**Background**

Builders of hot-press lines buy handling equipment from us and fit it into their own cells. They need a six-axis, floor-mounted robot arm with a gripper, to carry hot sheet blanks from furnace to press. They will also fit heavier tools of their own.

**Goals**

- Payload 200 kg, its centre 240 mm in front of the tool flange.
- Wrist centre reaches 2,000 mm from the upright axis at any height from 500 to 1,700 mm.
- Turn about the upright axis: at least 330° in all. A quarter turn at full payload and reach within 1.8 s.
- Gripper: blanks up to 6 kg and 5 mm thick, with their centre up to 100 mm beyond the grip. It grips at least 950 mm from the flange's axis, passes a 200 mm gap, and keeps hold if the air fails.
- Returns to a point within ±0.2 mm.
- Three-shift duty, 20,000 h to overhaul. Any motor can be changed in the cell without taking the arm apart, and its axis zeroed again.

**Constraints**

- 400 a year. Works cost €32,000, without cabinet.
- At most 1,600 kg with gripper, lifted by crane.
- IP65; radiant heat, scale and die spray.
- Floor anchors: eight M24 in four pairs, 130 mm apart in the pair, 455 mm from the axis.
- Tool flange ISO 9409-1-125-6-M10.
- Existing cabinet: 400 V, three drives of 14 A (35 A peak), three of 5.5 A (14 A peak), 24 V brake outputs, RS-485. The cell gives 6 bar air and a field bus to the tool.
- The cell's safety controller needs its own signal of the sector in which the arm stands.
- We are a foundry and machine shop. We mill on three axes and cannot cut gears or splines.

The designer's answer:

**What the shoulder has to hold**

I start with the reach. The shoulder stands 410 mm out and 865 mm up. Two links of 900 mm would reach 2,005 mm at a height of 1,700 mm, but only with the elbow straight, where the arm can no longer steer. I take 1,000 mm each. That gives 2,228 mm at this height and leaves the elbow bent at 2,000.

The worst load on the shoulder (A2) comes with everything stretched out level. The payload gives 200 × 9.81 × 2.45 m = 4.8 kN m, and I estimate 4.5 kN m for the arm itself. The cabinet's large drives suit a 27 N m motor. Through 236:1 at 80 % it gives 5.1 kN m, and the reducer is rated at 6.86. So 9.3 kN m needs help.

A coil spring could help, but the pull should stay nearly even over 181 mm of stroke. For a rise of 22 % a spring would need about 181 / 0.22 = 820 mm of preload, and the pivots are only 629 mm apart with the link upright. A hydropneumatic cylinder does it with a 3.5 l accumulator. Bore 63 and rod 32 leave 2,313 mm², so 195 bar pulls 45 kN. On a lever of 145 mm that is 6.5 kN m with the link level, and the drive keeps about 2.8.

**One-sided arm, wrist in the middle**

A link arm forked round the column would need a second bearing and would stop the forearm from folding past it. I put a single link on the right of the column and the forearm on the link's left, so the wrist comes back into the plane of the upright axis. The reducers' own bearings are to take the tilting. At A1 the payload alone gives 200 × 9.81 × 2.86 m = 5.6 kN m; the full tilting loads of the main reducers have to be worked out and agreed with their maker.

The link is a hollow casting in ductile iron, 368 mm wide at the foot, with 13 mm walls. Aluminium of equal stiffness in the same outline would need about 32 mm of wall and save almost no weight. Nine M20 screws join the link to the A2 reducer. At about 170 kN each and a friction of 0.12, on radii that add up to 996 mm, they grip 20 kN m. The peak torque is 12.75, or 63 % of that, and the cylinder's pull across the same joint takes another 45 / (9 × 170 × 0.12) = 25 %.

The elbow (A3) is the tight axis. The payload at 1.45 m gives 2.85 kN m and the wrist about 0.8, against a reducer rated at 3.72. Three 9.5 kg motors at the wrist would add 0.28 and go over. They therefore stand on the back of the forearm, where they help a little. For the same reason forearm and wrist are cast in A356; the forearm's 11 mm walls in iron would weigh 2.6 times as much.

**Three drives down one forearm**

The three wrist motors drive concentric shafts: a 20 mm shaft inside a 30 mm tube inside a 50 mm tube. The middle motor drives the innermost directly, the outer two through belts of 22 to 32 teeth. In the fork, bought mitre gears turn two of the drives across, and belts in the right leg carry them to the A5 axis. Belts and gears all lie ahead of 119:1 cycloidal reducers, which divide their play; that is my answer to ±0.2 mm. The A5 belt pulls 2,625 / (120 × 0.8 × 0.028 m) = 976 N at peak, and a 20 mm high-performance belt bears 1,150.

The payload loads A4 and A5 with 200 × 9.81 × 0.45 = 883 N m, against 1,050 rated. Ten M8 screws between the A4 reducer and the fork grip about 10 × 25 kN × 0.12 × 62.5 mm = 1.9 kN m. The peak is 2.6, so four 10 mm dowels carry it, at 10.5 kN each. That is 58 MPa on 18 mm of the fork; sand-cast A356-T6 yields at about 165.

We cannot cut splines, so the wrist's joints that slide apart have long keys. The worst passes 20 N m on a 20 mm shaft: 2,000 N on 34 × 1.5 mm, or 39 MPa.

**Turning past a full circle**

The A1 motor stands upright on the axis and turns with the column. A hollow reducer with its motor beside it would let the cables through the middle, but costs another gear stage. Instead the cables cross in a rolling loop of 285 mm radius inside the base drum.

Stretched out with its load, the arm has an inertia of about 3,000 kg m². The A1 peak of 10.75 kN m gives 3.6 rad/s², so a quarter turn at 86°/s takes about 1.5 s. An overrun at full speed carries ½ × 3,000 × 1.5² = 3.4 kJ. That needs a polyurethane buffer of about 710 cm³, 36° long in its channel. With a fixed stop, even one shared buffer and the 12° dog would leave only 312°. So the dog pushes a trailing stop, which slides 17° each way before the buffer ends the travel at ±186°.

Under the skirt, a ring with three cam tracks trips four inductive switches, wired apart from the axis signals. They give the safety controller its own signal. Each cam is 124° long and marks a third of the circle, where a short one would mark only a point. They overlap by 4°, so every switch always sees a cam, and a dead switch shows. The switches are spread over about 21°. For about 25° at each border they therefore report two sectors between them, and the safety controller must count both as taken. The cams clamp in anywhere; a cell with other sectors turns them or orders other lengths.

**Reaching into the press**

A 50 × 4 mm aluminium tube keeps the wrist out of the heat. At three times the static load it sees about 325 N m at the front clamp, or 53 MPa. Parallel grippers would stack up in height. I use two bought angular ones with one swinging jaw each. A spring closes them with 30 N m, so lost air does not drop the blank, and air only opens them. The blank lies between pins, which draw little heat from it.

Air and bus reach the tool in a corrugated hose outside the arm. Its end slides 180 mm against a spring, and a flat rotary union takes both lines across A6.

**Making and fitting 400 a year**

The large housings are sand-cast round cores: patterns pay at this number, permanent moulds of this size would not. Castings get draft, and stock only where they are machined; slanting holes are drilled in jigs. Flat covers are laser-cut sheet. To hold the price I use one motor type for A1 to A3, one for A4 to A6, and catalogue gears, belts and reducers.

Assembly goes upward: base and A1 reducer, column, link arm with the A2 reducer, motors, forearm. The A4 reducer is screwed to the arm while all its screws are in the open. The fork, shimmed on the bench, follows and is screwed on through its crotch. Then come the counterbalance, dress pack, gripper and cables. Each main motor comes out with its input shaft, and the arm's belts are reached through two windows. Every axis has a gauge cartridge whose feeler finds a notch in the next link, which restores zero. Three eye bolts serve the crane, rated at 1,200 kg each on the upright legs of a lifting frame.

**Check against the brief**

The model below still lacks the arm locks and travel limits named here. Locks, limits, the open A3 sum, the reducers' ratings and lives and the cost hold up its release.

- Payload: missed as it stands, as A3 is not yet shown to carry it. On static torque A3 needs about 3.65 kN m of its 3.72 before the forearm's own weight; the other axes have more in hand. The wrist's moment, which I have only estimated, and the forearm's, less that of its motors, have to be worked out first; if together they pass the 0.87 kN m that the payload leaves, A3 needs the next larger reducer, which is heavier and dearer. For wrist reducers of 190 mm, 1,050 N m is the upper end; this and their tilting load have to be agreed with their maker.
- Reach: met, 2,228 mm at the worst height.
- Turn: met, 370°.
- Quarter turn: about 1.5 s by calculation, to be timed.
- Blanks: met. The innermost pins open 11 mm. At three times its weight a 6 kg blank tips about the outer pins with 18 N m; the jaws' springs press 2 × 30 / 0.079 m = 760 N on the inner ones, 110 mm back, or 84 N m.
- Grip distance: met, 1,085 mm at the nearest pin.
- Gap: met, about 160 mm with air lines.
- Hold without air: met.
- Repeatability, IP65, heat, scale and die spray: to be tested.
- 20,000 h: missed for the elbow's cables and the tool lead, until A3's and A4's travel ends where their bends allow. The reducers' lives at the duty's mean torque and speed have to be worked out; the rest is to be tested. I estimate 24,000 h for the outer bearing of the A5 cross shaft.
- Motor change and zeroing: zeroing is met, but motor change is missed for A2 and A3, as a motor takes its axis's brake out with it. Each of the two needs a lock that holds the arm against its weight and the cylinder's pull, in whatever pose the motor fails. Where the locks take hold and what they bear have to be worked out. Before a wrist motor, the tool must come off.
- Mass: met, 1,277 kg with gripper.
- Anchors, flange, cabinet, air and bus: met, with eight 26 mm holes on the given pattern, six M10 on 125 mm and motors of 14 and 5.5 A.
- Sector signal: met. The three cams, each as long as its sector's arc, show in which third of the circle the arm stands.
- Cost: not costed; parts and work have to be priced against the €32,000 before release. Shared motors, sand castings, laser-cut covers and keys serve it.

Two bends are tighter than I would like. With the forearm far over backward, the cable arch at the elbow closes to about 60 mm, where its thickest cable should have 98. Near the end of A4's range the tool lead bends on about 30 mm, against the usual 68. I cannot promise 20,000 h on either, so the controller must end A3's and A4's travel where the bends keep 98 and 68 mm. These angles have to be worked out; the arm then folds back and turns its wrist less far.

design.py (build123d, millimetres) builds the pieces and their assembly, and ends with product, the parts list, where each made piece names the folder of its shop programs. Its other words: bodies: what moves as one, the first standing still; joins: how the copies of a body hold; joints: a tree, each at 0 in the pose drawn; loops: pins that close a linkage; couples: gears, screws, belts and cables; followers: pushed along until they touch; springs: their two ends; order: each copy with the way it comes from, and how far; show: about six seconds of the product at work; stands: false if it is held, hung or bolted down; mounted: what a wall, door or bench holds; pushed: stays until it is moved on; yearly: how many are made in a year; spec: the ratings, loads, sizes and flows of such a product; drives: what moves each axis; tools: tool points with their payload; harnesses: wires and cables with their ends, holds and runs, cut to length; tolerances: datums, sizes and fits that matter, by piece. Part 1 of 6:

FILE: design.py
"""Six-axis press tending robot, 200 kg class, with hydropneumatic counterbalance, dress pack and boom gripper."""

import math
from collections import namedtuple
from functools import cache

from build123d import *


# ---------------------------------------------------------------- axes and pose
SHOULDER_X, SHOULDER_Z = 410, 865
LINK_LENGTH, FOREARM_LENGTH, A4_OFFSET, FLANGE_X = 1000, 1000, 45, 210
FOREARM_PITCH = 40
BASE_TURN, BOOM_TURN, SWITCH_TURN = -6, -3, -45
STOCK = 3  # left on castings for machining
LEAD = 0.8  # lead-in chamfer of seats, spigots and shaft ends
TIGHT = 0.01  # bearing journals are this much over size (k5)
RING_FIT = 0.02  # the seats of pressed outer rings are this much under size (N7)
PRESS, SHRUNK = 0.04, 0.08  # interference of steel and of aluminium hubs, which go on warm
GRIP = 0.03  # interference of the ground bores of gears and steel pulleys, which carries their torque; their keys only time them
SLIDE = 0.03  # play of the hubs and pins that come off by hand
SLIP = 0.06  # spigots are this much under size
OVERRUN = 2  # degrees from the end of A2's and A3's range to their buffers


def up(z, x=0, y=0):
    return Plane((x, y, z), (1, 0, 0), (0, 0, 1))


def down(z, x=0, y=0):
    return Plane((x, y, z), (1, 0, 0), (0, 0, -1))


def right(y, x=0, z=0):
    return Plane((x, y, z), (1, 0, 0), (0, -1, 0))


def left(y, x=0, z=0):
    return Plane((x, y, z), (1, 0, 0), (0, 1, 0))


def front(x, y=0, z=0):
    return Plane((x, y, z), (0, 1, 0), (1, 0, 0))


def back(x, y=0, z=0):
    return Plane((x, y, z), (0, 1, 0), (-1, 0, 0))


def polar(radius, angle):
    return radius * math.cos(math.radians(angle)), radius * math.sin(math.radians(angle))


def circle_of(count, diameter, start=0):
    return [polar(diameter / 2, start + 360 * k / count) for k in range(count)]


def corners_of(x, y):
    return [(x, y), (-x, y), (-x, -y), (x, -y)]


# ---------------------------------------------------------------- features
PITCH = {3: 0.5, 4: 0.7, 5: 0.8, 6: 1, 8: 1.25, 10: 1.5, 12: 1.75, 16: 2, 20: 2.5}
CLEARANCE = {3: 3.4, 4: 4.5, 5: 5.5, 6: 6.6, 8: 9, 10: 11, 12: 13.5, 16: 17.5, 20: 22, 24: 26}  # ISO 273
HEAD = {3: 5.5, 4: 7, 5: 8.5, 6: 10, 8: 13, 10: 16, 12: 18, 16: 24, 20: 30}  # ISO 4762
SOCKET = {3: 2.5, 4: 3, 5: 4, 6: 5, 8: 6, 10: 8, 12: 10, 16: 14, 20: 17}
KEY_WIDTH = 6
GASKET, SQUEEZE = 1.5, 0.15  # flat gaskets are drawn free, and their covers lie on them squeezed
GASKET_LIFT = (1 - SQUEEZE) * GASKET
GAUGE_STUD, GAUGE_REACH = 11, 15  # a gauge cartridge's thread, and from its seat to the face that it feels
MIDDLE = [(0, 0)]
SUBTRACT = Mode.SUBTRACT

Holes = namedtuple("Holes", "plane spots d depth pitch sink through reamed", defaults=(0, None, False, False))
Cut = namedtuple("Cut", "name plane width length radius height band fit")
Turned = namedtuple("Turned", "outside inside grooves", defaults=((), ()))
Key = namedtuple("Key", "name height length seat way")
SHORT_KEY, LONG_KEY = Key("Key", 4, 16, 2.5, 1.7), Key("Long key", 4, 40, 2.5, 1.7)  # DIN 6885-3: under pressed and under sliding hubs
HIGH_KEY = Key("High key", 6, 36, 3.5, 2.8)


def tapped(plane, spots, size, depth, pitch=0, through=False):
    return Holes(plane, spots, size, depth, pitch or PITCH[size], through=through)


def clear(plane, spots, size, depth, sink=0):
    return Holes(plane, spots, CLEARANCE[size], depth, sink=(HEAD[size] + 1, sink) if sink else None, through=True)


def faced(name, plane, diameter, inner=0, height=STOCK):
    """A round machined face, with metal outside the inner diameter."""
    return Cut(name, plane, diameter, diameter, diameter / 2, height, (diameter - inner) / 2, False)


def seat(name, mouth, diameter, depth, inner=0):
    """A fitting bore with a lead-in, opened from the inner diameter."""
    return Cut(name, mouth.offset(-depth), diameter, diameter, diameter / 2, depth, (diameter - inner) / 2, True)


def pocket(name, floor, width, length, radius, height=STOCK, band=0):
    return Cut(name, floor, width, length, radius, height, band or min(width, length) / 2, False)


def keyseat(diameter, z, key):
    return pocket("keyseat", front(diameter / 2 - key.seat, 0, z), KEY_WIDTH, key.length, KEY_WIDTH / 2, key.seat + 0.5)


def hub_screw(outside, bore, z, size):
    """A set screw's thread, opposite the keyway."""
    return tapped(back(-outside / 2, 0, z), MIDDLE, size, (outside - bore) / 2 + 1, through=True)


def gauge_thread(seat_plane, depth=GAUGE_STUD):
    return tapped(seat_plane, MIDDLE, 10, depth, through=True)


def notch(face):
    """The cone into which a gauge cartridge's feeler drops at the axis's mastering angle"""
    return Holes(face, MIDDLE, 4, 0.5)


def outline(corners, plane=Plane.XY):
    """A face through corners (x, y) or (x, y, radius)."""
    points, ends, edges = [Vector(*c[:2]) for c in corners], [], []
    for k, (corner, here) in enumerate(zip(corners, points)):
        radius = corner[2] if len(corner) > 2 else 0
        before, after = (points[k - 1] - here).normalized(), (points[(k + 1) % len(points)] - here).normalized()
        half = math.radians(before.get_angle(after)) / 2
        reach, rise = radius / math.tan(half), radius / math.sin(half) - radius
        ends.append((here + before * reach, here + (before + after).normalized() * rise, here + after * reach) if radius else (here,))
    for arc, following in zip(ends, ends[1:] + ends[:1]):
        if len(arc) == 3:
            edges.append(Edge.make_three_point_arc(*arc))
        if (following[0] - arc[-1]).length > 1e-4:
            edges.append(Edge.make_line(arc[-1], following[0]))
    return plane.location * Face(Wire(edges))


def oblong(width, length, radius=0, x=0, y=0):
    return [(x + u, y + v, radius) for u, v in corners_of(width / 2, length / 2)]


def arc_band(inner, outer, half):
    """The outline between two radii, to both sides of +x."""
    bulge = 1 / math.cos(math.radians(half))
    return [polar(outer, -half), (outer * bulge, 0, outer), polar(outer, half), polar(inner, half), (inner * bulge, 0, inner), polar(inner, -half)]


def mirrored(half):
    """An outline from its half on +x."""
    return half + [(-c[0], *c[1:]) for c in reversed(half) if c[0]]


def shrunk(corners, inset):
    """A convex outline with round corners, moved inward."""
    points, moved = [Vector(*c[:2]) for c in corners], []
    for k, (corner, here) in enumerate(zip(corners, points)):
        before, after = (points[k - 1] - here).normalized(), (points[(k + 1) % len(points)] - here).normalized()
        x, y, _ = here + (before + after) * (inset / before.cross(after).length)
        moved.append((x, y, corner[2] - inset))
    return moved


def slab(corners, plane, height, mode=Mode.ADD, draft=0, edge=0):
    """An outline extruded from a plane, with draft and a radius round its far face."""
    face = outline(corners, plane)
    face = face if face.normal_at().dot(plane.z_dir) > 0 else -face
    solid = Solid.extrude_taper(face, plane.z_dir * height, draft) if draft else Solid.extrude(face, plane.z_dir * height)
    if edge:
        solid = solid.fillet(edge, solid.faces().sort_by(Axis(plane.origin, plane.z_dir))[-1].edges())
    return add(solid, mode=mode)


def spun(corners, plane=Plane.XY, mode=Mode.ADD):
    """A (radius, height) outline revolved about the plane's normal."""
    return revolve(outline(corners, Plane(plane.origin, plane.x_dir, -plane.y_dir)), Axis(plane.origin, plane.z_dir), mode=mode)


def sector(corners, middle, half, mode=Mode.ADD):
    """A (radius, height) outline revolved about z, to both sides of an angle."""
    return revolve(outline(corners, Plane(Rot(0, 0, middle - half) * Plane.XZ.location)), Axis.Z, 2 * half, mode=mode)


def boss(plane, diameter, height, mode=Mode.ADD, draft=0, edge=0, bore=0):
    top = diameter / 2 - height * math.tan(math.radians(draft))
    return spun([(bore / 2, 0), (diameter / 2, 0), (top, height, edge), (bore / 2, height)], plane, mode)


def drill(*groups):
    """Cuts groups of holes. A thread is drawn at its major diameter, over three pitches of core hole."""
    tools = []
    for h in groups:
        radius, core = h.d / 2, round(h.d - h.pitch + 0.01, 1) / 2
        mouth = [(h.sink[0] / 2, 0), (h.sink[0] / 2, -h.sink[1]), (radius, -h.sink[1])] if h.sink else [(radius, 0)]
        floor = h.depth + 3 * h.pitch
        tip = [(0, -h.depth)] if h.through else [(core, -h.depth), (core, -floor)] * bool(h.pitch) + [(0, -floor - 0.6 * core)]
        tool = Solid.revolve(outline([(0, 0), *mouth, (radius, -h.depth), *tip], Plane.XZ), 360, Axis.Z)
        tools += [h.plane.location * Pos(*spot) * tool for spot in h.spots]
    if tools:
        add(tools, mode=SUBTRACT)


def machine(*cuts):
    for c in cuts:
        if c.fit:
            spun([(0, 0), (c.radius, 0), (c.radius, c.height - LEAD), (c.radius + LEAD, c.height), (0, c.height)], c.plane, SUBTRACT)
        elif c.width == c.length == 2 * c.radius:
            boss(c.plane, c.width, c.height, SUBTRACT)
        else:
            slab(oblong(c.width, c.length, c.radius), c.plane, c.height, SUBTRACT)


def steps(start, *stages, way=1):
    """A turned contour from (diameter, end) stages, with a chamfer on each edge and a ramp from one fit to the next; way -1 gives a bore."""
    points, ends = [], [start] + [end for _, end in stages]
    for k, (diameter, end) in enumerate(stages):
        r, others = diameter / 2, [stages[i][0] if 0 <= i < len(stages) else diameter - 9 * way for i in (k - 1, k + 1)]
        first, last = [(diameter - other) * way > 2 * LEAD for other in others]
        before, after = [LEAD * (abs(diameter - other) < 0.2) for other in others]
        points += [(r - way * LEAD, ends[k]), (r, ends[k] + LEAD)] if first else [(r, ends[k] + before)]
        points += [(r, end - LEAD), (r - way * LEAD, end)] if last else [(r, end - after)]
    return points


def bores(start, *stages):
    return steps(start, *stages, way=-1)


def turn(piece):
    inside = piece.inside or [(0, piece.outside[0][1]), (0, piece.outside[-1][1])]
    spun([*piece.outside, *reversed(inside)])
    for mouth, root, start, end in piece.grooves:
        boss(up(start), max(mouth, root), end - start, SUBTRACT, bore=min(mouth, root))


def keyway(bore, start, end, width=KEY_WIDTH, depth=SHORT_KEY.way):
    slab([(0, -width / 2), (bore / 2 + depth, -width / 2), (bore / 2 + depth, width / 2), (0, width / 2)], up(start), end - start, SUBTRACT)


# ---------------------------------------------------------------- motors and reducers
Motor = namedtuple("Motor", "flange thick square body cap length spigot circle screw shaft stub key seal", defaults=(None,))
MAIN_MOTOR = Motor(190, 14, 162, 228, 150, 285, 180, 215, 12, 32, 45, (10, 3, 32, 25), (50, 5))  # key: width, height, length, place; seal: seat and width of the shaft seal that keeps gear oil out
WRIST_MOTOR = Motor(116, 10, 104, 180, 92, 222, 110, 130, 8, 20, 50, (6, 1.5, 40, 27))

# A reducer's output face lies at 0 and looks to +z. near, far: its case flange, behind that face
Reducer = namedtuple("Reducer", "flange body output length stand near far bolts circle screw posts", defaults=(1.27,))
A1_GEAR = Reducer(400, 340, 290, 140, 12, 45, 80, 16, 370, 12)
A2_GEAR = Reducer(470, 370, 320, 160, 12, 20, 60, 24, 435, 12, 1.375)
A3_GEAR = Reducer(325, 280, 245, 125, 12, 27, 57, 16, 303, 12)
WRIST_GEAR = Reducer(190, 158, 142, 65, 5, 14, 34, 12, 174, 8)
A4_GEAR = WRIST_GEAR._replace(bolts=20)
SPIGOT, SPIGOT_DEPTH = 90, 4  # centring recess in a wrist reducer's output
SEAL_TRACK, PINION_TIP, PINION_BORE = 35, 34, 18  # a main reducer's input gear, 32 teeth of module 1, passes the shaft seal
A1_OUTPUT = circle_of(12, 220)
A2_OUTPUT = [polar(radius, post + side) for post in (90, 210, 330) for radius, side in ((102, -9), (102, 9), (128, 0))]  # their grip carries the torque of A2 and the counterbalance's pull
A3_SMALL = [polar(110, post + 13 * k - 32.5) for post in (90, 210, 330) for k in range(6)]
A3_LARGE = [polar(83, post + side) for post in (90, 210, 330) for side in (-11, 11)]
WRIST_OUTPUT, WRIST_DOWELS = circle_of(12, 125, 15), corners_of(*polar(62.5, 60))
DOWEL, DOWEL_LENGTH, DOWEL_DEPTH = 10, 30, 12  # these carry the torque of A4 and A5
A1_RATIO, A2_RATIO, A3_RATIO, WRIST_RATIO = 200, 236, 219, 119


def case_spots(gear):
    return circle_of(gear.bolts, gear.circle, 180 / gear.bolts)


def motor_spots(motor):
    return circle_of(4, motor.circle, 45)


def oil_port(plane, spots, depth):
    return tapped(plane, spots, 18, depth, 1.5, through=True)


# ---------------------------------------------------------------- base frame
DRUM_RADIUS, DRUM_TOP, DRUM_WALL, FLOOR_TOP = 352, 476, 11, 30  # wall and floor
BASE_UNDER, SUMP_UNDER, DRUM_FLARE = 6, 322, 12
FOOT_REACH, FOOT_WIDTH, FOOT_HEIGHT = 505, 230, 42
BOX_FACE, BOX_WIDTH, BOX_TOP, BOX_MIDDLE = 495, 300, 340, 175
A1_FACE = 510
PEDESTAL_TOP = A1_FACE - A1_GEAR.far
LOOP_RADIUS, LOOP_ANGLE = 285, 235  # the cable loop of A1 runs between pedestal and drum
CONDUIT, SADDLE_AXIS, SADDLE_SPOTS = 54, 33, [(0, 38), (0, -38)]
SWITCH_PAD, SHELF_TOP, SHELF_THICK = 376, 383, 6
SWITCH_FRAME = Rot(0, 0, SWITCH_TURN)
SWITCH_RADIUS, SWITCH_REACH, SWITCH_GAP = 513, 50, 3
SWITCH_LENGTH, SWITCH_WIDTH, SWITCH_HEIGHT, SWITCH_SEAT, SWITCH_GLAND = 66, 44, 52, 38, 26
SWITCH_OUTLET = front(SWITCH_LENGTH / 2, 0, 19)
RISER_WIDTH, RISER_LENGTH, RISER_HEIGHT = 60, 124, 40  # each riser carries a pair of switches
RISER_PLACES = [Rot(0, 0, side * 7.5) * Pos(SWITCH_RADIUS, 0, SHELF_TOP) for side in (-1, 1)]
SWITCH_PAIR, SWITCH_SPOTS, RISER_SPOTS = (-23.5, 23.5), [(22, 14), (-22, -14)], [(18, -54), (-18, 54)]
RISER_HOLES = [tapped(up(RISER_HEIGHT), [(x, y + place) for place in SWITCH_PAIR for x, y in SWITCH_SPOTS], 5, 14), clear(up(RISER_HEIGHT), RISER_SPOTS, 6, RISER_HEIGHT)]
SHELF_HOLES = [tapped(up(SHELF_TOP), [tuple((place * Pos(*spot)).position)[:2] for place in RISER_PLACES for spot in RISER_SPOTS], 6, SHELF_THICK, through=True)]
SHELF_SPOTS = [(y, SHELF_TOP - 45) for y in (45, -45)]
PANEL_WINDOW, PANEL_SPOTS = oblong(240, 250, 20), [(y, z) for y in (-131, 0, 131) for z in (-137, 0, 137) if y or z]
# The connector box is a sealed room of its own: a cast wall parts it from the drained drum, and the cables pass it in press seals
PARTITION, TRANSIT_LENGTH = 332, 30
TRANSITS = [(front(PARTITION - 9, 20, 165), 80, 39), (front(PARTITION - 9, -70, 235), 40, 13.5)]  # place, hole, bundle
SUMP_DRAIN, DRAIN_LENGTH = Plane(Rot(0, 0, 295) * front(207, 0, 352).location), 150
FLOOR_SADDLE = Plane(Rot(0, 0, LOOP_ANGLE - BASE_TURN) * Pos(LOOP_RADIUS, 0, 34) * Rot(0, 0, 90))
ANCHORS = [tuple((Rot(0, 0, 45 + 90 * k) * Pos(455, y)).position)[:2] for k in range(4) for y in (-65, 65)]
SERVICE_ANGLE, SERVICE_RIM, SERVICE_HEIGHT = LOOP_ANGLE + 10, 24, 200
SERVICE_FACE = Plane(Rot(0, 0, SERVICE_ANGLE - BASE_TURN) * front(358, 0, 155).location)  # the cable loop is laid into its saddles through this window
SERVICE_WINDOW, SERVICE_COVER, SERVICE_SPOTS = oblong(164, SERVICE_HEIGHT - 36, 20), oblong(208, SERVICE_HEIGHT, 10), [(y, z) for y in (-95, 95) for z in (-80, 0, 80)]
# The column's dog takes a trailing stop along a covered channel in the drum's ledge, up to a buffer: A1 ends at 186 degrees each way.
# A buffer of 710 cm3 takes the 3.4 kJ of a full-speed overrun in 80 mm, and bulges into the room above it
LEDGE_MIDDLE, LEDGE_HALF, LEDGE_INSIDE, LEDGE_RADIUS, LEDGE_TOP = 82, 72, 330, 421, 430
LEDGE_ANGLE = LEDGE_MIDDLE - BASE_TURN
CHANNEL, CHANNEL_HALF, CHANNEL_FLOOR, A1_BUFFER_HEIGHT = (346, 404), 66, 350, 52
TRAIL_TRAVEL, SHOE_HALF, TONGUE_HALF, DOG_HALF = 17, 13, 5, 6
A1_BUFFER_HALF = (CHANNEL_HALF - TRAIL_TRAVEL - SHOE_HALF) / 2
SHOE, TONGUE, SHOE_HEIGHT, TONGUE_HEIGHT = (CHANNEL[0] + 1.5, CHANNEL[1] - 1.5), (372, 398), 79.2, 118
STOP_KEEPER_THICK, STOP_KEEPER = 10, arc_band(LEDGE_INSIDE, LEDGE_RADIUS, CHANNEL_HALF)
STOP_SLOT = arc_band(TONGUE[0] - 0.5, TONGUE[1] + 0.5, 35)
STOP_KEEPER_SPOTS = [polar(radius, 14 * k - 63) for radius in (338, 412.5) for k in range(10)]
BUFFER = 40
A1_GAUGE_RADIUS, A1_GAUGE_ANGLE = 415, 152
BASE_CUTS = [
    *(pocket("foot", Plane(Rot(0, 0, 45 + 90 * k) * down(0, FOOT_REACH - 86).location), 170, FOOT_WIDTH, 0) for k in range(4)),
    faced("reducer face", up(PEDESTAL_TOP), 430, 325),
    seat("reducer seat", up(PEDESTAL_TOP), A1_GEAR.body, 24, A1_GEAR.body - 2 * STOCK),
    pocket("panel face", front(BOX_FACE, 0, BOX_MIDDLE), 300, 314, 12, band=40),
]
SERVICE_CUT = pocket("service face", SERVICE_FACE, 220, SERVICE_HEIGHT + 12, 10, band=36)
BASE_HOLES = {
    "drain": Holes(up(FLOOR_TOP), circle_of(4, 600, 30), 9, FLOOR_TOP, through=True),
    "anchor": clear(up(FOOT_HEIGHT), ANCHORS, 24, FOOT_HEIGHT),
    "locating pin": Holes(up(FOOT_HEIGHT), circle_of(2, 920, 45), 20, FOOT_HEIGHT, through=True, reamed=True),
    "reducer": tapped(up(PEDESTAL_TOP), case_spots(A1_GEAR), 12, 24),
    "panel": tapped(front(BOX_FACE, 0, BOX_MIDDLE), PANEL_SPOTS, 6, 16),
    "shelf": tapped(Plane(SWITCH_FRAME * front(SWITCH_PAD).location), SHELF_SPOTS, 8, 16),
    "stop keeper": tapped(Plane(Rot(0, 0, LEDGE_ANGLE) * Pos(0, 0, LEDGE_TOP)), STOP_KEEPER_SPOTS, 8, 18),
    "switch cable": Holes(Plane(SWITCH_FRAME * front(SWITCH_PAD).location), [(0, 250)], 24, 40, through=True),
    "saddle": tapped(FLOOR_SADDLE, SADDLE_SPOTS, 6, 14),
    "drain tube": Holes(SUMP_DRAIN.offset(DRAIN_LENGTH), MIDDLE, 24, 18, through=True),
    "oil": oil_port(SUMP_DRAIN, MIDDLE, 38),
    "service cover": tapped(SERVICE_FACE, SERVICE_SPOTS, 6, 14),
    "earth": tapped(right(-BOX_WIDTH / 2 - 4, BOX_FACE - 50, 90), MIDDLE, 6, 21, through=True),
    "bonding": tapped(up(FOOT_HEIGHT, *polar(460, -45)), MIDDLE, 8, 20),
    "A1 notch": notch(up(DRUM_TOP, *polar(A1_GAUGE_RADIUS, A1_GAUGE_ANGLE - BASE_TURN))),
}
TRACKS, TRACK_WIDTH, TRACK_ROOT, TRACK_RIM = (439, 452, 465), 7, 445, 452
CAM_RING = [(425, 433), (TRACK_RIM, 433), *(c for z in TRACKS for c in ((TRACK_RIM, z), (TRACK_ROOT, z), (TRACK_ROOT, z + TRACK_WIDTH), (TRACK_RIM, z + TRACK_WIDTH))), (TRACK_RIM, 478), (425, 478)]
CAM_HALF = 62  # each cam marks a third of the circle, and overlaps the next by 4 degrees
CAM_ANGLES = [BASE_TURN + SWITCH_TURN - turned for turned in (-120, 0, 120)]  # the middles of the sectors, as A1 stands
CAM_SPOTS, COUNTERSINK = [polar(435, 30 + 37.5 * k) for k in range(9)], 13.5
CAM_RING_HOLES = [tapped(up(478), CAM_SPOTS, 6, 14)]
PANEL_THICK = 4
PANEL = oblong(286, 300, 12)
POWER_INLET, DATA_INLET, BUS_INLET, SWITCH_INLET = (20, 0), (20, 60), (20, -55), (-70, 60)
AIR_INLET, EARTH_BAR = (-20, -55), (-80, -35)
EARTH_BAR_HEIGHT, EARTH_BAR_SPOTS, EARTH_WAYS, EARTH_PITCH = 12, [(0, 55), (0, -55)], 12, 8
MODULES, MODULE_PITCH = [(3, 40)] * 3 + [(6, 16)] * 2 + [(12, 10)], 14.7  # poles and amps: one for each main motor, two for the wrist motors, one for the brakes
MODULE_PLACES, INLET_EARTH = [MODULE_PITCH * (2.5 - k) for k in range(len(MODULES))], -50
POWER_WINDOW = oblong(112, 36, 3, *POWER_INLET)
POWER_SPOTS = [(POWER_INLET[0] + x, POWER_INLET[1] + y) for x, y in corners_of(65, 16)]  # size 24 B bulkhead housing
PANEL_HOLES = [
    tapped(up(PANEL_THICK), POWER_SPOTS, 4, PANEL_THICK, through=True),
    tapped(up(PANEL_THICK), [DATA_INLET, BUS_INLET, SWITCH_INLET], 20, PANEL_THICK, 1, True),
    tapped(up(PANEL_THICK), [AIR_INLET], 12, PANEL_THICK, 1, True),
    tapped(up(PANEL_THICK, *EARTH_BAR), EARTH_BAR_SPOTS, 5, PANEL_THICK, through=True),
]

# ---------------------------------------------------------------- rotating column
SKIRT_RADIUS, SKIRT_UNDER, SKIRT_TOP, DECK = 455, 478, 497, 722
A1_MOTOR_Z, A2_MOTOR_Y, A2_FACE = 560, 80, -230
BOWL_RADIUS, BOWL_LEFT, BOWL_WALL, RIB = 274, 140, 17, 14  # wall
BOWL_RIGHT = A2_FACE + A2_GEAR.far
BOWL_FLOOR = BOWL_RIGHT + 30
TUB_SIDE = 185
PIVOT_X, PIVOT_Z, PIVOT_SHANK, LUG_LEFT, LUG_RIGHT, BALANCER_Y = -365, 782, 45, 35, -255, -300
HATCH_X, HATCH_Z, HATCH_Y = -172, 642, -190
HATCH, HATCH_SPOTS, HATCH_GASKET = oblong(256, 136, 10), corners_of(116, 56), 2
LID, HATCH_VENT = oblong(248, 128, 8), tapped(up(PANEL_THICK), [(20, 22)], 12, PANEL_THICK, 1, True)
RDC_LENGTH, RDC_WIDTH, RDC_CORNER, RDC_DEPTH, RDC_WALL, RDC_FLOOR, RDC_FLANGE, RDC_STOCK = 220, 112, 24, 70, 5, 10, 6, 2  # the resolver board's sealed box
RDC_MOUTH = oblong(RDC_LENGTH - 2 * RDC_WALL, RDC_WIDTH - 2 * RDC_WALL, RDC_CORNER - RDC_WALL)
BOARD, BOARD_SPOTS, BOARD_LIFT, BOARD_THICK = oblong(180, 72), corners_of(85, 31) + [(0, 31), (0, -31)], 10, 1.6
BOARD_FLOOR = up(RDC_FLOOR - RDC_DEPTH, 0, 10)
RDC_HOLES = {
    "flange": clear(up(RDC_FLANGE), HATCH_SPOTS, 6, RDC_FLANGE),
    "post": tapped(BOARD_FLOOR, BOARD_SPOTS, 3, 4.5),
    "gland": tapped(down(-RDC_DEPTH, 0, -38), [(22 * k - 84, 0) for k in range(7)], 12, RDC_FLOOR, 1.5, True),
}
# The link arm's flanks meet two buffers side by side, which stand in compression on a cast lug
A2_RANGE, BUFFER_HEIGHT, BUFFER_STUD, BUFFER_PAIR = (-40, 93), 25, 20, [(0, 22), (0, -22)]
A2_PAD_X, A2_PAD_Y, A2_PAD_Z = 170, -225, 240
A2_LUG_X, A2_LUG_ROOT = A2_PAD_X + BUFFER_HEIGHT, -122
A2_LUG = [(A2_LUG_X, 160), (A2_LUG_X, 286, 3), (234, 286, 16), (264, 60)]
A2_ENDS = [Pos(SHOULDER_X, 0, SHOULDER_Z) * Rot(0, end + math.copysign(OVERRUN, end), 0) for end in A2_RANGE]
A2_STOPS = [Plane(frame * face.location) for frame, face in zip(A2_ENDS, (front(-A2_LUG_X, A2_PAD_Y, A2_PAD_Z), back(A2_LUG_X, A2_PAD_Y, A2_PAD_Z)))]
ROOF_SADDLE = Plane(Rot(0, 0, LOOP_ANGLE) * Pos(LOOP_RADIUS, 0, 470) * Rot(0, 0, 90) * Rot(180, 0, 0))
CABLE_SLOT = (20, -272)  # its edges are rounded for the cables
SKIRT = [(0, SKIRT_UNDER), (SKIRT_RADIUS, SKIRT_UNDER), (SKIRT_RADIUS - 1, SKIRT_TOP, 5), (402, SKIRT_TOP, 8), (392, 504, 8), (300, 520, 200), (150, A1_MOTOR_Z - 3), (0, A1_MOTOR_Z - 3)]
HOOD_PLAN = [(18, -100), (-129, -346, 70), (192, -346, 26), (307, -100)]  # the hood covers the cable slot and the tub's window
HOOD_TOP, HOOD_EDGE, HOOD_WALL, HOOD_LUG = [(-150, 637), (125, 637, 300), (330, 570)], 24, 3, 6
HOOD_SEAT, HOOD_SPOTS, HOOD_OUTLET = 516, [(10, -358), (130, -358)], back(-60, -250, 562)
RATING_PLATE = Plane(Pos(-230, (TUB_SIDE + LUG_LEFT - 4) / 2, 640) * Rot(0, 0, math.degrees(math.atan2(TUB_SIDE - LUG_LEFT + 4, 210))) * left(0).location)
SKIRT_SADDLE = Plane(Pos(190, -285, 528) * Rot(0, 0, -25))
STAND_X, STAND_Y, STAND_Z, STAND_SPOTS = -130, -330, 520, [(40, 0), (-40, 0)]
A1_FILLER = Plane(Rot(0, 0, 285) * Pos(150, 0, 566) * Rot(0, 67, 0))
A1_GAUGE = up(SKIRT_TOP - 6, *polar(A1_GAUGE_RADIUS, A1_GAUGE_ANGLE))
A2_GAUGE_RADIUS, A2_GAUGE_ANGLE, A2_MASTER = 296, 138, -35
A2_GAUGE = Plane(left(-193, SHOULDER_X, SHOULDER_Z).location * Rot(0, 0, -A2_GAUGE_ANGLE) * Pos(A2_GAUGE_RADIUS, 0))


def shoulder(side, y):
    return side(y, SHOULDER_X, SHOULDER_Z)


COLUMN_CUTS = [
    faced("pilot rim", down(A1_FACE - 8), 344, 280),
    faced("A1 reducer face", down(A1_FACE), A1_GEAR.output - 9, 60),
    seat("A1 reducer seat", down(A1_FACE - 8), A1_GEAR.output, 8, A1_GEAR.output - 10),
    pocket("A1 motor face", up(A1_MOTOR_Z), 198, 198, 6, band=36),
    seat("A1 motor seat", up(A1_MOTOR_Z), MAIN_MOTOR.spigot, 7, 150),
    faced("A2 reducer face", shoulder(right, BOWL_RIGHT), 484, 360),
    seat("A2 reducer seat", shoulder(right, BOWL_RIGHT), A2_GEAR.body, 24, A2_GEAR.body - 2 * STOCK),
    faced("pivot face", right(LUG_RIGHT, PIVOT_X, PIVOT_Z), 110, 25),
    seat("pivot seat", right(LUG_RIGHT, PIVOT_X, PIVOT_Z), PIVOT_SHANK, 60, 38),
    faced("A2 motor face", shoulder(left, A2_MOTOR_Y), 262, 165),
    seat("A2 motor seat", shoulder(left, A2_MOTOR_Y), MAIN_MOTOR.spigot, 7, 150),
]
A2_SPOT_FACES = [faced("screw seat", left(BOWL_FLOOR - 1, SHOULDER_X + x, SHOULDER_Z + z), 20.5, 0, 1) for x, z in case_spots(A2_GEAR)]
COLUMN_HOLES = {
    "cam ring": clear(up(SKIRT_TOP), CAM_SPOTS, 6, SKIRT_TOP - SKIRT_UNDER),
    "A1 reducer": clear(up(A1_MOTOR_Z), A1_OUTPUT, 16, A1_MOTOR_Z - A1_FACE, 18),
    "A1 motor": tapped(up(A1_MOTOR_Z), motor_spots(MAIN_MOTOR), 12, 22),
    "A2 reducer": clear(shoulder(right, BOWL_RIGHT), case_spots(A2_GEAR), 12, BOWL_FLOOR - BOWL_RIGHT),
    "A2 motor": tapped(shoulder(left, A2_MOTOR_Y), motor_spots(MAIN_MOTOR), 12, 20),
    "oil": oil_port(shoulder(left, 46), circle_of(2, 320, 105), 76),
    "A1 oil": tapped(A1_FILLER, MIDDLE, 18, 15, 1.5),
    "A1 oil way": Holes(A1_FILLER.offset(-18), MIDDLE, 11, 101, through=True),
    "bowl eye": tapped(up(SHOULDER_Z + BOWL_RADIUS + 6, SHOULDER_X), [(0, 90), (0, -30)], 20, 35),
    "lug eye": tapped(up(PIVOT_Z + 58, PIVOT_X), [(0, -10)], 20, 42, through=True),
    "hatch": tapped(right(HATCH_Y, HATCH_X, HATCH_Z), HATCH_SPOTS, 6, 11),
    **{f"stop {k}": tapped(plane, BUFFER_PAIR, 10, BUFFER_STUD + 2) for k, plane in enumerate(A2_STOPS, 1)},
    "tub drain": Holes(back(-404, -150, SKIRT_TOP + 8), MIDDLE, 12, 23, through=True),
    "roof saddle": tapped(ROOF_SADDLE, SADDLE_SPOTS, 6, 14),
    "skirt saddle": tapped(SKIRT_SADDLE, SADDLE_SPOTS, 6, 40, through=True),
    "stand": tapped(up(STAND_Z, STAND_X, STAND_Y), STAND_SPOTS, 8, 30, through=True),
    "hood": tapped(up(HOOD_SEAT), HOOD_SPOTS, 6, 14),
    "earth": tapped(up(538, 160, -212), MIDDLE, 6, 13),
    "equipment": tapped(up(517), [(-266, 176), (-301, 194)], 6, 26, through=True),
    "A1 gauge": gauge_thread(A1_GAUGE, 13),
    "A2 gauge": gauge_thread(A2_GAUGE),
}

# ---------------------------------------------------------------- link arm: A2 at the origin, A3 above it
A3_FACE, HEAD_FACE, HEAD_RADIUS, FOOT_BACK, LINK_WALL = -222, -258, 144, -272, 13  # wall
LINK_ROWS = [(0, 184, -232, 140, -400, 122), (LINK_LENGTH, 116, -152, 50, -333, 58)]  # z, half width; y and half width of inner and of outer face
LINK_RIDGE = -254  # the parting line
LINK_CORE = mirrored([(150, 0), (160, 200), (140, 560), (85, 800, 300), (85, LINK_LENGTH)])  # the hollow is drawn in at both ends, so that the side walls thicken toward the two plates
LINK_SLOPE = math.degrees(math.atan((LINK_ROWS[1][4] - LINK_ROWS[0][4]) / LINK_LENGTH))
CRANK, CRANK_END, CRANK_GAP, CRANK_FACE, CRANK_SOCKET = -152, -206, -328, -365, 24
CRANK_BLOCK = [(CRANK_END, 64, 48), (CRANK_END, -68, 48), (-120, -48, 20), (-104, -18, 10), (-62, -18, 12), (-62, 112, 12), (-160, 112)]
CRANK_SLOT = [(-270, 150), (-270, -120), (-76, -120), (-97, -52, 40), (-94, 58, 56), (-166, 58, 40)]  # the rod eye's room; the web beside it ties the cheeks together
CRANK_LOCK, CRANK_GROOVE = 19, 35  # a set screw this far behind the face enters the crank pin's groove
WINDOW, WINDOW_Z = 106, 532
WINDOW_PLANE = Plane(Pos(0, LINK_ROWS[0][4], 0) * Rot(-LINK_SLOPE, 0, 0) * right(0, 0, WINDOW_Z).location)
LINK_SADDLE = Plane(right(-240, 0, WINDOW_Z).location * Rot(0, 0, 90))
RAIL_PLANE = Plane(right(-388, 18, 316).location * Rot(0, 0, 127))
RAIL_SPAN, RAIL_THICK, RAIL_SPOTS = 380, 12, [(38, 0), (-38, 0)]
A3_PAD_X, A3_PAD_Y, A3_PAD_DROP, A3_GAUGE_RADIUS = 104, -188, 184, 215
A2_GAP = 4  # from the stop pads to the standing flange of the A2 reducer


def link_inside(x, z):
    """The link arm's face toward the column and the forearm."""
    slope = (LINK_ROWS[1][2] - LINK_ROWS[0][2]) / LINK_LENGTH
    return Plane((x, LINK_ROWS[0][2] + slope * z, z), (1, 0, 0), (0, 1, -slope))


LINK_BOSSES = [link_inside(x, z).offset(5) for x in (-50, 50) for z in (410, 580)]  # for the user's equipment
LINK_CUTS = [
    faced("A2 pilot rim", left(A2_FACE + 8), 400, 300, 7),
    faced("A2 flange relief", left(A2_FACE + A2_GEAR.near - A2_GAP), A2_GEAR.flange + 3 * A2_GAP, 440, A2_GAP + 2),
    seat("A2 output seat", left(A2_FACE + 8), A2_GEAR.output, 8, 108),
    faced("A3 pilot rim", left(A3_FACE + 8, 0, LINK_LENGTH), 300, 230),
    seat("A3 output seat", left(A3_FACE + 8, 0, LINK_LENGTH), A3_GEAR.output, 8, 90),
    faced("crank face", right(CRANK_FACE, CRANK), 74, 25, 40),
    seat("crank seat", right(CRANK_FACE, CRANK), 40, CRANK_GAP - CRANK_FACE + 1, 30),
    faced("head face", right(HEAD_FACE, 0, LINK_LENGTH), 252, 112),
]
CRANK_BORE = seat("crank socket", right(FOOT_BACK - LEAD, CRANK), 40, CRANK_SOCKET + LEAD)  # in line with the crank seat
LINK_HOLES = {
    "A2 reducer": tapped(left(A2_FACE), [(x, -z) for x, z in A2_OUTPUT], 20, A2_FACE - FOOT_BACK, through=True),
    "A3 small": clear(right(HEAD_FACE, 0, LINK_LENGTH), A3_SMALL, 8, A3_FACE - HEAD_FACE),
    "A3 large": clear(right(HEAD_FACE, 0, LINK_LENGTH), A3_LARGE, 16, A3_FACE - HEAD_FACE, 6),
    "foot oil": oil_port(right(FOOT_BACK), [(0, -35)], 34),
    "head oil": oil_port(right(HEAD_FACE + 4, 0, LINK_LENGTH), [(20, -22)], 24),
    "crank lock": tapped(back(CRANK_END, CRANK_FACE + CRANK_LOCK), MIDDLE, 10, 36, through=True),
    "saddle": tapped(LINK_SADDLE, SADDLE_SPOTS, 6, 14),
    "earth": tapped(right(-242, 42, WINDOW_Z + 36), MIDDLE, 6, 13),
    "rail": tapped(RAIL_PLANE, RAIL_SPOTS, 10, 26, through=True),
    **{f"boss {k}": tapped(plane, MIDDLE, 10, 19, through=True) for k, plane in enumerate(LINK_BOSSES, 1)},
    "A2 notch": notch(link_inside(*polar(A2_GAUGE_RADIUS, A2_GAUGE_ANGLE + A2_MASTER))),
    "A3 notch": notch(link_inside(0, LINK_LENGTH - A3_GAUGE_RADIUS)),
}

# ---------------------------------------------------------------- forearm: A3 at the origin, the wrist toward +x
MOTOR_FACE, CASE_FACE, CASE_FLOOR, ARM_END, ARM_WALL = -175, -155, -99, 480, 11  # floor and wall
CASE_WIDTH, CASE_LENGTH = 164, 570
ARM_ROWS = [(-104, 78, -192, 298, 25), (0, 92, -174, 262, 40), (137, 99, -140, 216, 55), (290, 102, -104, 183, 75), (450, 106, -63, 153, 101)]  # x, half width, bottom, top, corner
A3_MOTOR_Y = 105
A3_SEAT = A3_FACE + A3_GEAR.far
BELT_CENTRES, BELT_TAKE_UP = 167.5, 2.5  # belt 552-8M on 22 and 32 teeth; its motor slides this far each way
MOTOR_PLACES = [(0, BELT_CENTRES), (0, -BELT_CENTRES), (0, 0)]  # A4, A5, A6
PLATE_SPOTS, PLATE_DOWELS = corners_of(72, 84) + corners_of(72, 215), [(72, 30), (-72, -30)]
HOUSING_SPOTS = circle_of(12, 136, 15)
BELT_WINDOWS = [left(CASE_WIDTH / 2 + 2, -128, A4_OFFSET + z) for z in (150, -150)]  # each belt is led onto its motor's pulley, gauged and inspected through one of these
BELT_WINDOW, BELT_LID, BELT_LID_SPOTS = oblong(36, 88, 10), oblong(52, 124, 8), corners_of(18, 54)
INLET_PLANE, INLET_SPOTS = right(-112, 300, 88), corners_of(36, 36)
OUTLET_PLANE = left(106, 190, 118)
ARM_CAP = left(110, 365, A4_OFFSET)
ARM_PAD, ARM_PAD_SPOTS = Plane(Pos(300, 0, 206) * Rot(0, 33, 0)), [(0, 28), (0, -28)]  # it aims the hose at the wrist
A3_LUG_FRAME, A3_LUG_TOP, A3_LUG_FLANK = Rot(0, -18, 0), A3_PAD_Y - BUFFER / 2, 47 + OVERRUN
A3_LUG_APEX = (A3_PAD_X + BUFFER_HEIGHT) / math.cos(math.radians(A3_LUG_FLANK))
A3_LUG = [(x, side * z, 3) for side in (1, -1) for x, z in [*((x, (x - A3_LUG_APEX) / math.tan(math.radians(A3_LUG_FLANK))) for x in (205, 244)), (256, 30)][::side]]  # a wedge with a buffer on each flank
A3_STOPS = [Plane(A3_LUG_FRAME * Rot(0, angle, 0) * face.location) for angle, face in ((-A3_LUG_FLANK, back(A3_PAD_X + BUFFER_HEIGHT, A3_PAD_Y, -A3_PAD_DROP)), (A3_LUG_FLANK - 180, front(-A3_PAD_X - BUFFER_HEIGHT, A3_PAD_Y, -A3_PAD_DROP)))]
A3_GAUGE = Plane(left(-152).location * Rot(0, 0, 90 - FOREARM_PITCH) * Pos(A3_GAUGE_RADIUS, 0))
ARM_BOSS_PLANE, ARM_BOSS_SPOTS = right(-107, 380, A4_OFFSET), [(0, -15), (0, 55)]  # for the user's equipment
A3_DRAIN = Plane(right(-116).location * Rot(0, 0, 247.5) * front(167.5).location)
FOREARM_CUTS = [
    faced("reducer face", right(A3_SEAT), 345, 265),
    seat("reducer seat", right(A3_SEAT), A3_GEAR.body, 24, A3_GEAR.body - 2 * STOCK),
    seat("seal seat", right(-93), 47, 7, 34),
    faced("shaft way", right(-77), SEAL_TRACK + 6, 34, 9),
    faced("motor face", left(A3_MOTOR_Y), 280, 160),
    seat("motor seat", left(A3_MOTOR_Y), MAIN_MOTOR.spigot, 7, 150),
    seat("cap seat", ARM_CAP, 90, 10, 76),
    *(pocket("belt window face", plane, 54, 128, 8) for plane in BELT_WINDOWS),
    pocket("motor plate face", back(CASE_FACE, 0, A4_OFFSET), CASE_WIDTH + 10, CASE_LENGTH + 10, 55, band=34),
    seat("tube bearing seat", back(-46, 0, A4_OFFSET), 72 - RING_FIT, 12, 58),
    faced("wrist face", front(ARM_END, 0, A4_OFFSET), 240, 84),
    seat("wrist pilot", front(ARM_END, 0, A4_OFFSET), 100, 8, 84),
]
FOREARM_HOLES = {
    "reducer": tapped(right(A3_SEAT), case_spots(A3_GEAR), 12, 28),
    "motor": tapped(left(A3_MOTOR_Y), motor_spots(MAIN_MOTOR), 12, 20),
    "plate": tapped(back(CASE_FACE, 0, A4_OFFSET), PLATE_SPOTS, 8, 18),
    "dowel": Holes(back(CASE_FACE, 0, A4_OFFSET), PLATE_DOWELS, 8, 14, reamed=True),
    "housing": tapped(front(ARM_END, 0, A4_OFFSET), HOUSING_SPOTS, 10, 30, through=True),
    "inlet": tapped(INLET_PLANE, INLET_SPOTS, 6, 12),
    **{f"belt lid {k}": tapped(plane, BELT_LID_SPOTS, 5, 12) for k, plane in enumerate(BELT_WINDOWS, 1)},
    "holder": tapped(ARM_PAD, ARM_PAD_SPOTS, 10, 21),
    "earth": tapped(left(110, 105, 165), MIDDLE, 6, 13),
    **{f"stop {k}": tapped(plane, MIDDLE, 10, BUFFER_STUD + 2) for k, plane in enumerate(A3_STOPS, 1)},
    "boss": tapped(ARM_BOSS_PLANE, ARM_BOSS_SPOTS, 10, 14),
    "gauge": gauge_thread(A3_GAUGE),
    "oil": oil_port(A3_DRAIN, MIDDLE, 26),
}
PLATE_THICK = CASE_FACE - MOTOR_FACE
STAY_THICK, STAY_BEND, GUARD_LEAN, GUARD_WALL, GUARD_LEFT = 6, -181, 43, 4, 224
GUARD_SLANT = Plane(Pos(STAY_BEND, CASE_WIDTH / 2) * Rot(0, 0, -GUARD_LEAN) * left(0).location)
STAY_SPOTS, GUARD_SPOTS = [(-165, z) for z in (172, 200, 228)], [(-75, 280), (-175, 280)]  # along the stay, and height from the A4 line
STAY_HOLES = clear(left(CASE_WIDTH / 2 + STAY_THICK), STAY_SPOTS, 6, STAY_THICK)
STAY = [(-10, 162), (-10, 238), (-30, 304, 10), (-195, 304, 6), (-195, 256, 6), (-90, 256, 10), (-40, 162, 8)]
MOTOR_PLATE = oblong(CASE_WIDTH, CASE_LENGTH, 50)
PULLEY_WAY, HUB_WAY, HUB_BEARING, PILOT_DEPTH = 70, 58, (45, 68, 12), 4.5
SLIDE_WIDTH, SLIDE_LENGTH, SLIDE_THICK, SLIDE_EDGE = 114, 134, 10, 72  # a belt motor is screwed to a slide behind the plate, and a draw screw tensions its belt
SLIDE_MIDDLE = SLIDE_EDGE - SLIDE_LENGTH / 2
MOTOR_SLIDE = oblong(SLIDE_WIDTH, SLIDE_LENGTH, 10, 0, SLIDE_MIDDLE)
MOTOR_SLIDE_HOLES = [tapped(up(SLIDE_THICK), motor_spots(WRIST_MOTOR), 8, SLIDE_THICK, through=True), tapped(left(SLIDE_EDGE, 0, SLIDE_THICK / 2), MIDDLE, 5, 20)]


def slot(name, floor, width, height):
    return pocket(name, floor, width, width + 2 * BELT_TAKE_UP, width / 2, height)


MOTOR_PLATE_CUTS = [
    seat("motor seat", up(PLATE_THICK), WRIST_MOTOR.spigot, PILOT_DEPTH, HUB_WAY),
    seat("bearing seat", down(0), HUB_BEARING[1], HUB_BEARING[2] + 1, HUB_WAY),
    *(slot("motor guide", up(PLATE_THICK - PILOT_DEPTH, *place), WRIST_MOTOR.spigot + 0.1, PILOT_DEPTH)._replace(band=24) for place in MOTOR_PLACES[:2]),
    *(pocket("slide room", down(SLIDE_THICK, 0, side * (BELT_CENTRES + SLIDE_MIDDLE)), SLIDE_WIDTH + 1, SLIDE_LENGTH + 2 * BELT_TAKE_UP + 1, 10.5, SLIDE_THICK, 48) for side in (1, -1)),
    *(slot("screw slot", up(SLIDE_THICK - 0.5, x, y + place), CLEARANCE[8], PLATE_THICK - SLIDE_THICK + 0.5) for _, place in MOTOR_PLACES[:2] for x, y in motor_spots(WRIST_MOTOR)),
]
MOTOR_PLATE_WAYS = [Holes(up(PLATE_THICK), MOTOR_PLACES[:2], PULLEY_WAY, PLATE_THICK, through=True), Holes(up(PLATE_THICK), MIDDLE, HUB_WAY, PLATE_THICK, through=True)]
DRAW_HOLES = [clear(end(side * CASE_LENGTH / 2, 0, SLIDE_THICK / 2), MIDDLE, 5, CASE_LENGTH / 2 - BELT_CENTRES - SLIDE_EDGE - BELT_TAKE_UP) for end, side in ((right, -1), (left, 1))]
MOTOR_PLATE_HOLES = {
    "motor": tapped(up(PLATE_THICK), motor_spots(WRIST_MOTOR), 8, PLATE_THICK, through=True),
    "case": clear(up(PLATE_THICK), PLATE_SPOTS, 8, PLATE_THICK),
    "dowel": Holes(up(PLATE_THICK), PLATE_DOWELS, 8, PLATE_THICK, through=True, reamed=True),
    "stay": tapped(front(CASE_WIDTH / 2, 0, PLATE_THICK / 2), [(side * z, 0) for side in (1, -1) for _, z in STAY_SPOTS], 6, 16),
}

# ---------------------------------------------------------------- wrist: its centre at the origin
A4_FACE, A5_FACE, A6_FACE = -320, 100, 192
NECK_RADIUS, NECK_ROOM, NECK_FLOOR, CAGE_SEAT, CAGE_FLANGE = 79, 72, -300, 84, 3
LEFT_LEG, RIGHT_LEG, RIGHT_INSIDE, BELT_FLOOR = 135, -131, -99, -104
LEG_SLOPE = [(-125, LEFT_LEG), (-200, 120, 40), (-265, 42)]  # the left leg carries the torque of A5, and stays thick until it is past the crotch
COVER_HEIGHT, COVER_LIP, COVER_SLOPE, COVER_EDGE, COVER_ROOF, COVER_BOSS, COVER_WELL, COVER_STOCK = 47, 7, 27, 20, 42, 30, 9, 2
A5_CROSS, A6_CROSS, END_FLOAT = -250, -172, 0.2  # belts 688-8M and 544-8M on 22 teeth, each under a roller
ROLLER, ROLLER_THROW, ROLLER_COLLAR, ROLLER_TOP = (30, 72, 23.8), 5, 3, 30.5
A5_ROLLER, A6_ROLLER = right(RIGHT_LEG, -131, 28), right(BELT_FLOOR, -73, 23)
ROLLER_SCREW = [(ROLLER_THROW, 0)]
SWING_RANGE, SWING_ROOM, NOSE_RADIUS, HUB_RADIUS, SWING_RIGHT = 125, 108, 97, 100, -70
SWING_LEFT, NOSE_FACE = A5_FACE - WRIST_GEAR.far, A6_FACE - WRIST_GEAR.far
CROTCH_X = -SWING_ROOM / math.sin(math.radians(SWING_RANGE))

CROTCH_PLANES = [Plane(Pos(CROTCH_X, 0, 0) * Rot(turn_over, 0, 0) * Rot(0, 90 - SWING_RANGE, 0) * front(0).location) for turn_over in (0, 180)]
CROTCH_THICK, CROTCH_RADIUS = 3, 3
CROTCH_WING, CROTCH_SPOTS = [(85, 52, 30), (50, 97, 12)], mirrored([(76, 40), (38, 89)])  # across the fork, and along the flank from its ridge
CROTCH_WINDOW = [(68, 30), (52, 62), (24, 84)]
NECK_SPOTS = [spot for spot in WRIST_OUTPUT if spot[0] > -55]


def belt_case(inset):
    """The outline of the fork's right leg: round about A5, widest at the rollers, and drawn in toward the neck."""
    half = [(81, 78, 80), (-165, 87, 300), (-303, 50, 44)]
    return shrunk(half + [(x, -z, r) for x, z, r in reversed(half)], inset)


COVER, COVER_RIM, WELL_WIDTH = belt_case(0), 16, 12
COVER_SCREWS = [(x, side * z, side * way) for side in (1, -1) for x, z, way in ((60, 41, 35), (-20, 72.5, 90), (-115, 76, 90), (-215, 65, 105), (-293, 27, 160))]  # place, and the way to the edge
COVER_SPOTS = [screw[:2] for screw in COVER_SCREWS]
COVER_DOWEL, COVER_DOWELS = 6, [(25, 68), (-70, -74.5)]  # reamed with the bearing seats, they keep the cover's bearing on the axis of A5
TRUNNION_JOURNAL, TRUNNION_SPOTS = 100, circle_of(6, 82)
KEEPER_PLANE, KEEPER_SPOTS = right(BELT_FLOOR, (A5_CROSS + A6_CROSS) / 2), corners_of(20, 33)
KEEPER_LENGTH, KEEPER_WIDTH, KEEPER_CORNER, KEEPER_THICK = 132, 82, 32, 3
KEEPER = oblong(KEEPER_LENGTH, KEEPER_WIDTH, KEEPER_CORNER)
KEEPER_HOLES = [Holes(up(KEEPER_THICK), circle_of(2, A6_CROSS - A5_CROSS), 37, KEEPER_THICK, through=True), clear(up(KEEPER_THICK), KEEPER_SPOTS, 6, KEEPER_THICK)]
A5_STOPS, A5_BUFFER = [up(87, -102, -112), down(-87, -102, -112)], (25, 10)  # the lug on the swing body's nose meets them half a degree past its range
A5_LUG, A5_LUG_FACE = [(x, side * z) for side in (1, -1) for x, z in [(NOSE_FACE, 39), (147.5, 39), (126.5, 11)][::side]], -124
A4_GAUGE_RADIUS, A5_GAUGE_RADIUS, NECK_RING_THICK = 89, 118, 12
A4_GAUGE = front(A4_FACE - WRIST_GEAR.near + NECK_RING_THICK + GAUGE_REACH, 0, A4_GAUGE_RADIUS)
A5_GAUGE = left(NOSE_RADIUS + GAUGE_REACH, 0, A5_GAUGE_RADIUS)  # A5 is mastered with the nose square to the arm
# The neck with the A4 reducer is one oil room, the swing body with its two reducers another; each has two plugs, to fill and drain and to vent
FORK_OIL, SWING_OIL = oil_port(down(-88), [(-280, 0), (-244, 0)], 18), [oil_port(side(z, 0, -12), MIDDLE, 18) for side, z in ((up, 95), (down, -95))]
FORK_CUTS = [
    pocket("cover face", right(RIGHT_LEG, -110), 400, 180, 30, band=50),
    pocket("keeper face", KEEPER_PLANE, KEEPER_LENGTH + 4, KEEPER_WIDTH + 4, KEEPER_CORNER + 2),
    *(faced("roller seat", Plane(plane.location * Pos(*ROLLER_SCREW[0])), 46) for plane in (A5_ROLLER, A6_ROLLER)),
    seat("A5 bearing seat", right(BELT_FLOOR), 125 - RING_FIT, 17, 104),
    *(seat("cross shaft seat", right(BELT_FLOOR, x), 42 - RING_FIT, 58 + END_FLOAT, 30) for x in (A5_CROSS, A6_CROSS)),
    faced("screw face", left(LEFT_LEG), 180, 80),
    seat("centring bore", left(LEFT_LEG), SPIGOT, LEFT_LEG - A5_FACE + STOCK, 82),
    seat("cap seat", left(92, -262), 62, 8, 50),
    faced("neck face", back(A4_FACE), 190, 70),
    seat("cage flange seat", back(A4_FACE), SPIGOT, CAGE_FLANGE, 70),
    seat("cage seat", back(A4_FACE + CAGE_FLANGE), CAGE_SEAT, NECK_FLOOR - A4_FACE + 0.5, 70),
]
FORK_BACK_FACE, NECK_BACK_FACE = faced("A5 reducer face", right(A5_FACE), 148), faced("neck floor", front(NECK_FLOOR), 2 * NECK_ROOM - 1)
CROTCH_CUTS = [pocket("crotch face", Plane(Pos(0, (A5_FACE + 1 + RIGHT_INSIDE) / 2) * plane.location * left(-4, 0, 12).location), A5_FACE - RIGHT_INSIDE - 1, 24, 10, 114) for plane in CROTCH_PLANES]
FORK_HOLES = {
    "A4 reducer": clear(back(A4_FACE), NECK_SPOTS, 8, NECK_FLOOR - A4_FACE),
    "A4 dowel": Holes(back(A4_FACE), WRIST_DOWELS, DOWEL, NECK_FLOOR - A4_FACE, through=True, reamed=True),
    "A5 reducer": clear(left(LEFT_LEG), WRIST_OUTPUT, 8, LEFT_LEG - A5_FACE)._replace(sink=(17, 12)),
    "A5 dowel": Holes(left(LEFT_LEG), WRIST_DOWELS, DOWEL, LEFT_LEG - A5_FACE, through=True, reamed=True),
    "cover": tapped(right(RIGHT_LEG), COVER_SPOTS, 6, 14),
    "cover dowel": Holes(right(RIGHT_LEG), COVER_DOWELS, COVER_DOWEL, 13, reamed=True),
    "keeper": tapped(KEEPER_PLANE, KEEPER_SPOTS, 6, 12),
    "A5 roller": tapped(A5_ROLLER, ROLLER_SCREW, 8, 17),
    "A6 roller": tapped(A6_ROLLER, ROLLER_SCREW, 8, 17),
    "upper crotch": tapped(CROTCH_PLANES[0], CROTCH_SPOTS, 4, 9),
    "lower crotch": tapped(CROTCH_PLANES[1], CROTCH_SPOTS, 4, 9),
    **{f"stop {k}": tapped(plane, MIDDLE, 6, 11) for k, plane in enumerate(A5_STOPS, 1)},
    "A4 gauge": gauge_thread(A4_GAUGE),
    "A5 gauge": gauge_thread(A5_GAUGE),
    "oil": FORK_OIL,
}
SWING_CUTS = [
    faced("A5 reducer face", left(SWING_LEFT), 204, 145),
    seat("A5 reducer seat", left(SWING_LEFT), WRIST_GEAR.body, 33, 140),
    faced("trunnion face", right(SWING_RIGHT), 120, 55),
    seat("trunnion seat", right(SWING_RIGHT), 68, 28, 58),
    faced("A6 reducer face", front(NOSE_FACE), 210, 145),
    seat("A6 reducer seat", front(NOSE_FACE), WRIST_GEAR.body, 33, 140),
    seat("pinion bearing seat", front(62), 42 - RING_FIT, 16 + END_FLOAT, 30),
]
SWING_HOLES = {
    "A5 reducer": tapped(left(SWING_LEFT), case_spots(WRIST_GEAR), 8, 18),
    "trunnion": tapped(right(SWING_RIGHT), TRUNNION_SPOTS, 6, 14),
    "A6 reducer": tapped(front(NOSE_FACE), case_spots(WRIST_GEAR), 8, 18),
}
A5_NOTCH = notch(left(NOSE_RADIUS, A5_GAUGE_RADIUS))
COVER_CUTS = [faced("bearing face", down(COVER_BOSS), 62, 0, COVER_STOCK), seat("bearing seat", down(COVER_BOSS), 42 - RING_FIT, 11 + END_FLOAT), faced("relief", down(COVER_BOSS + 13.5), 34, 0, 2.5)]
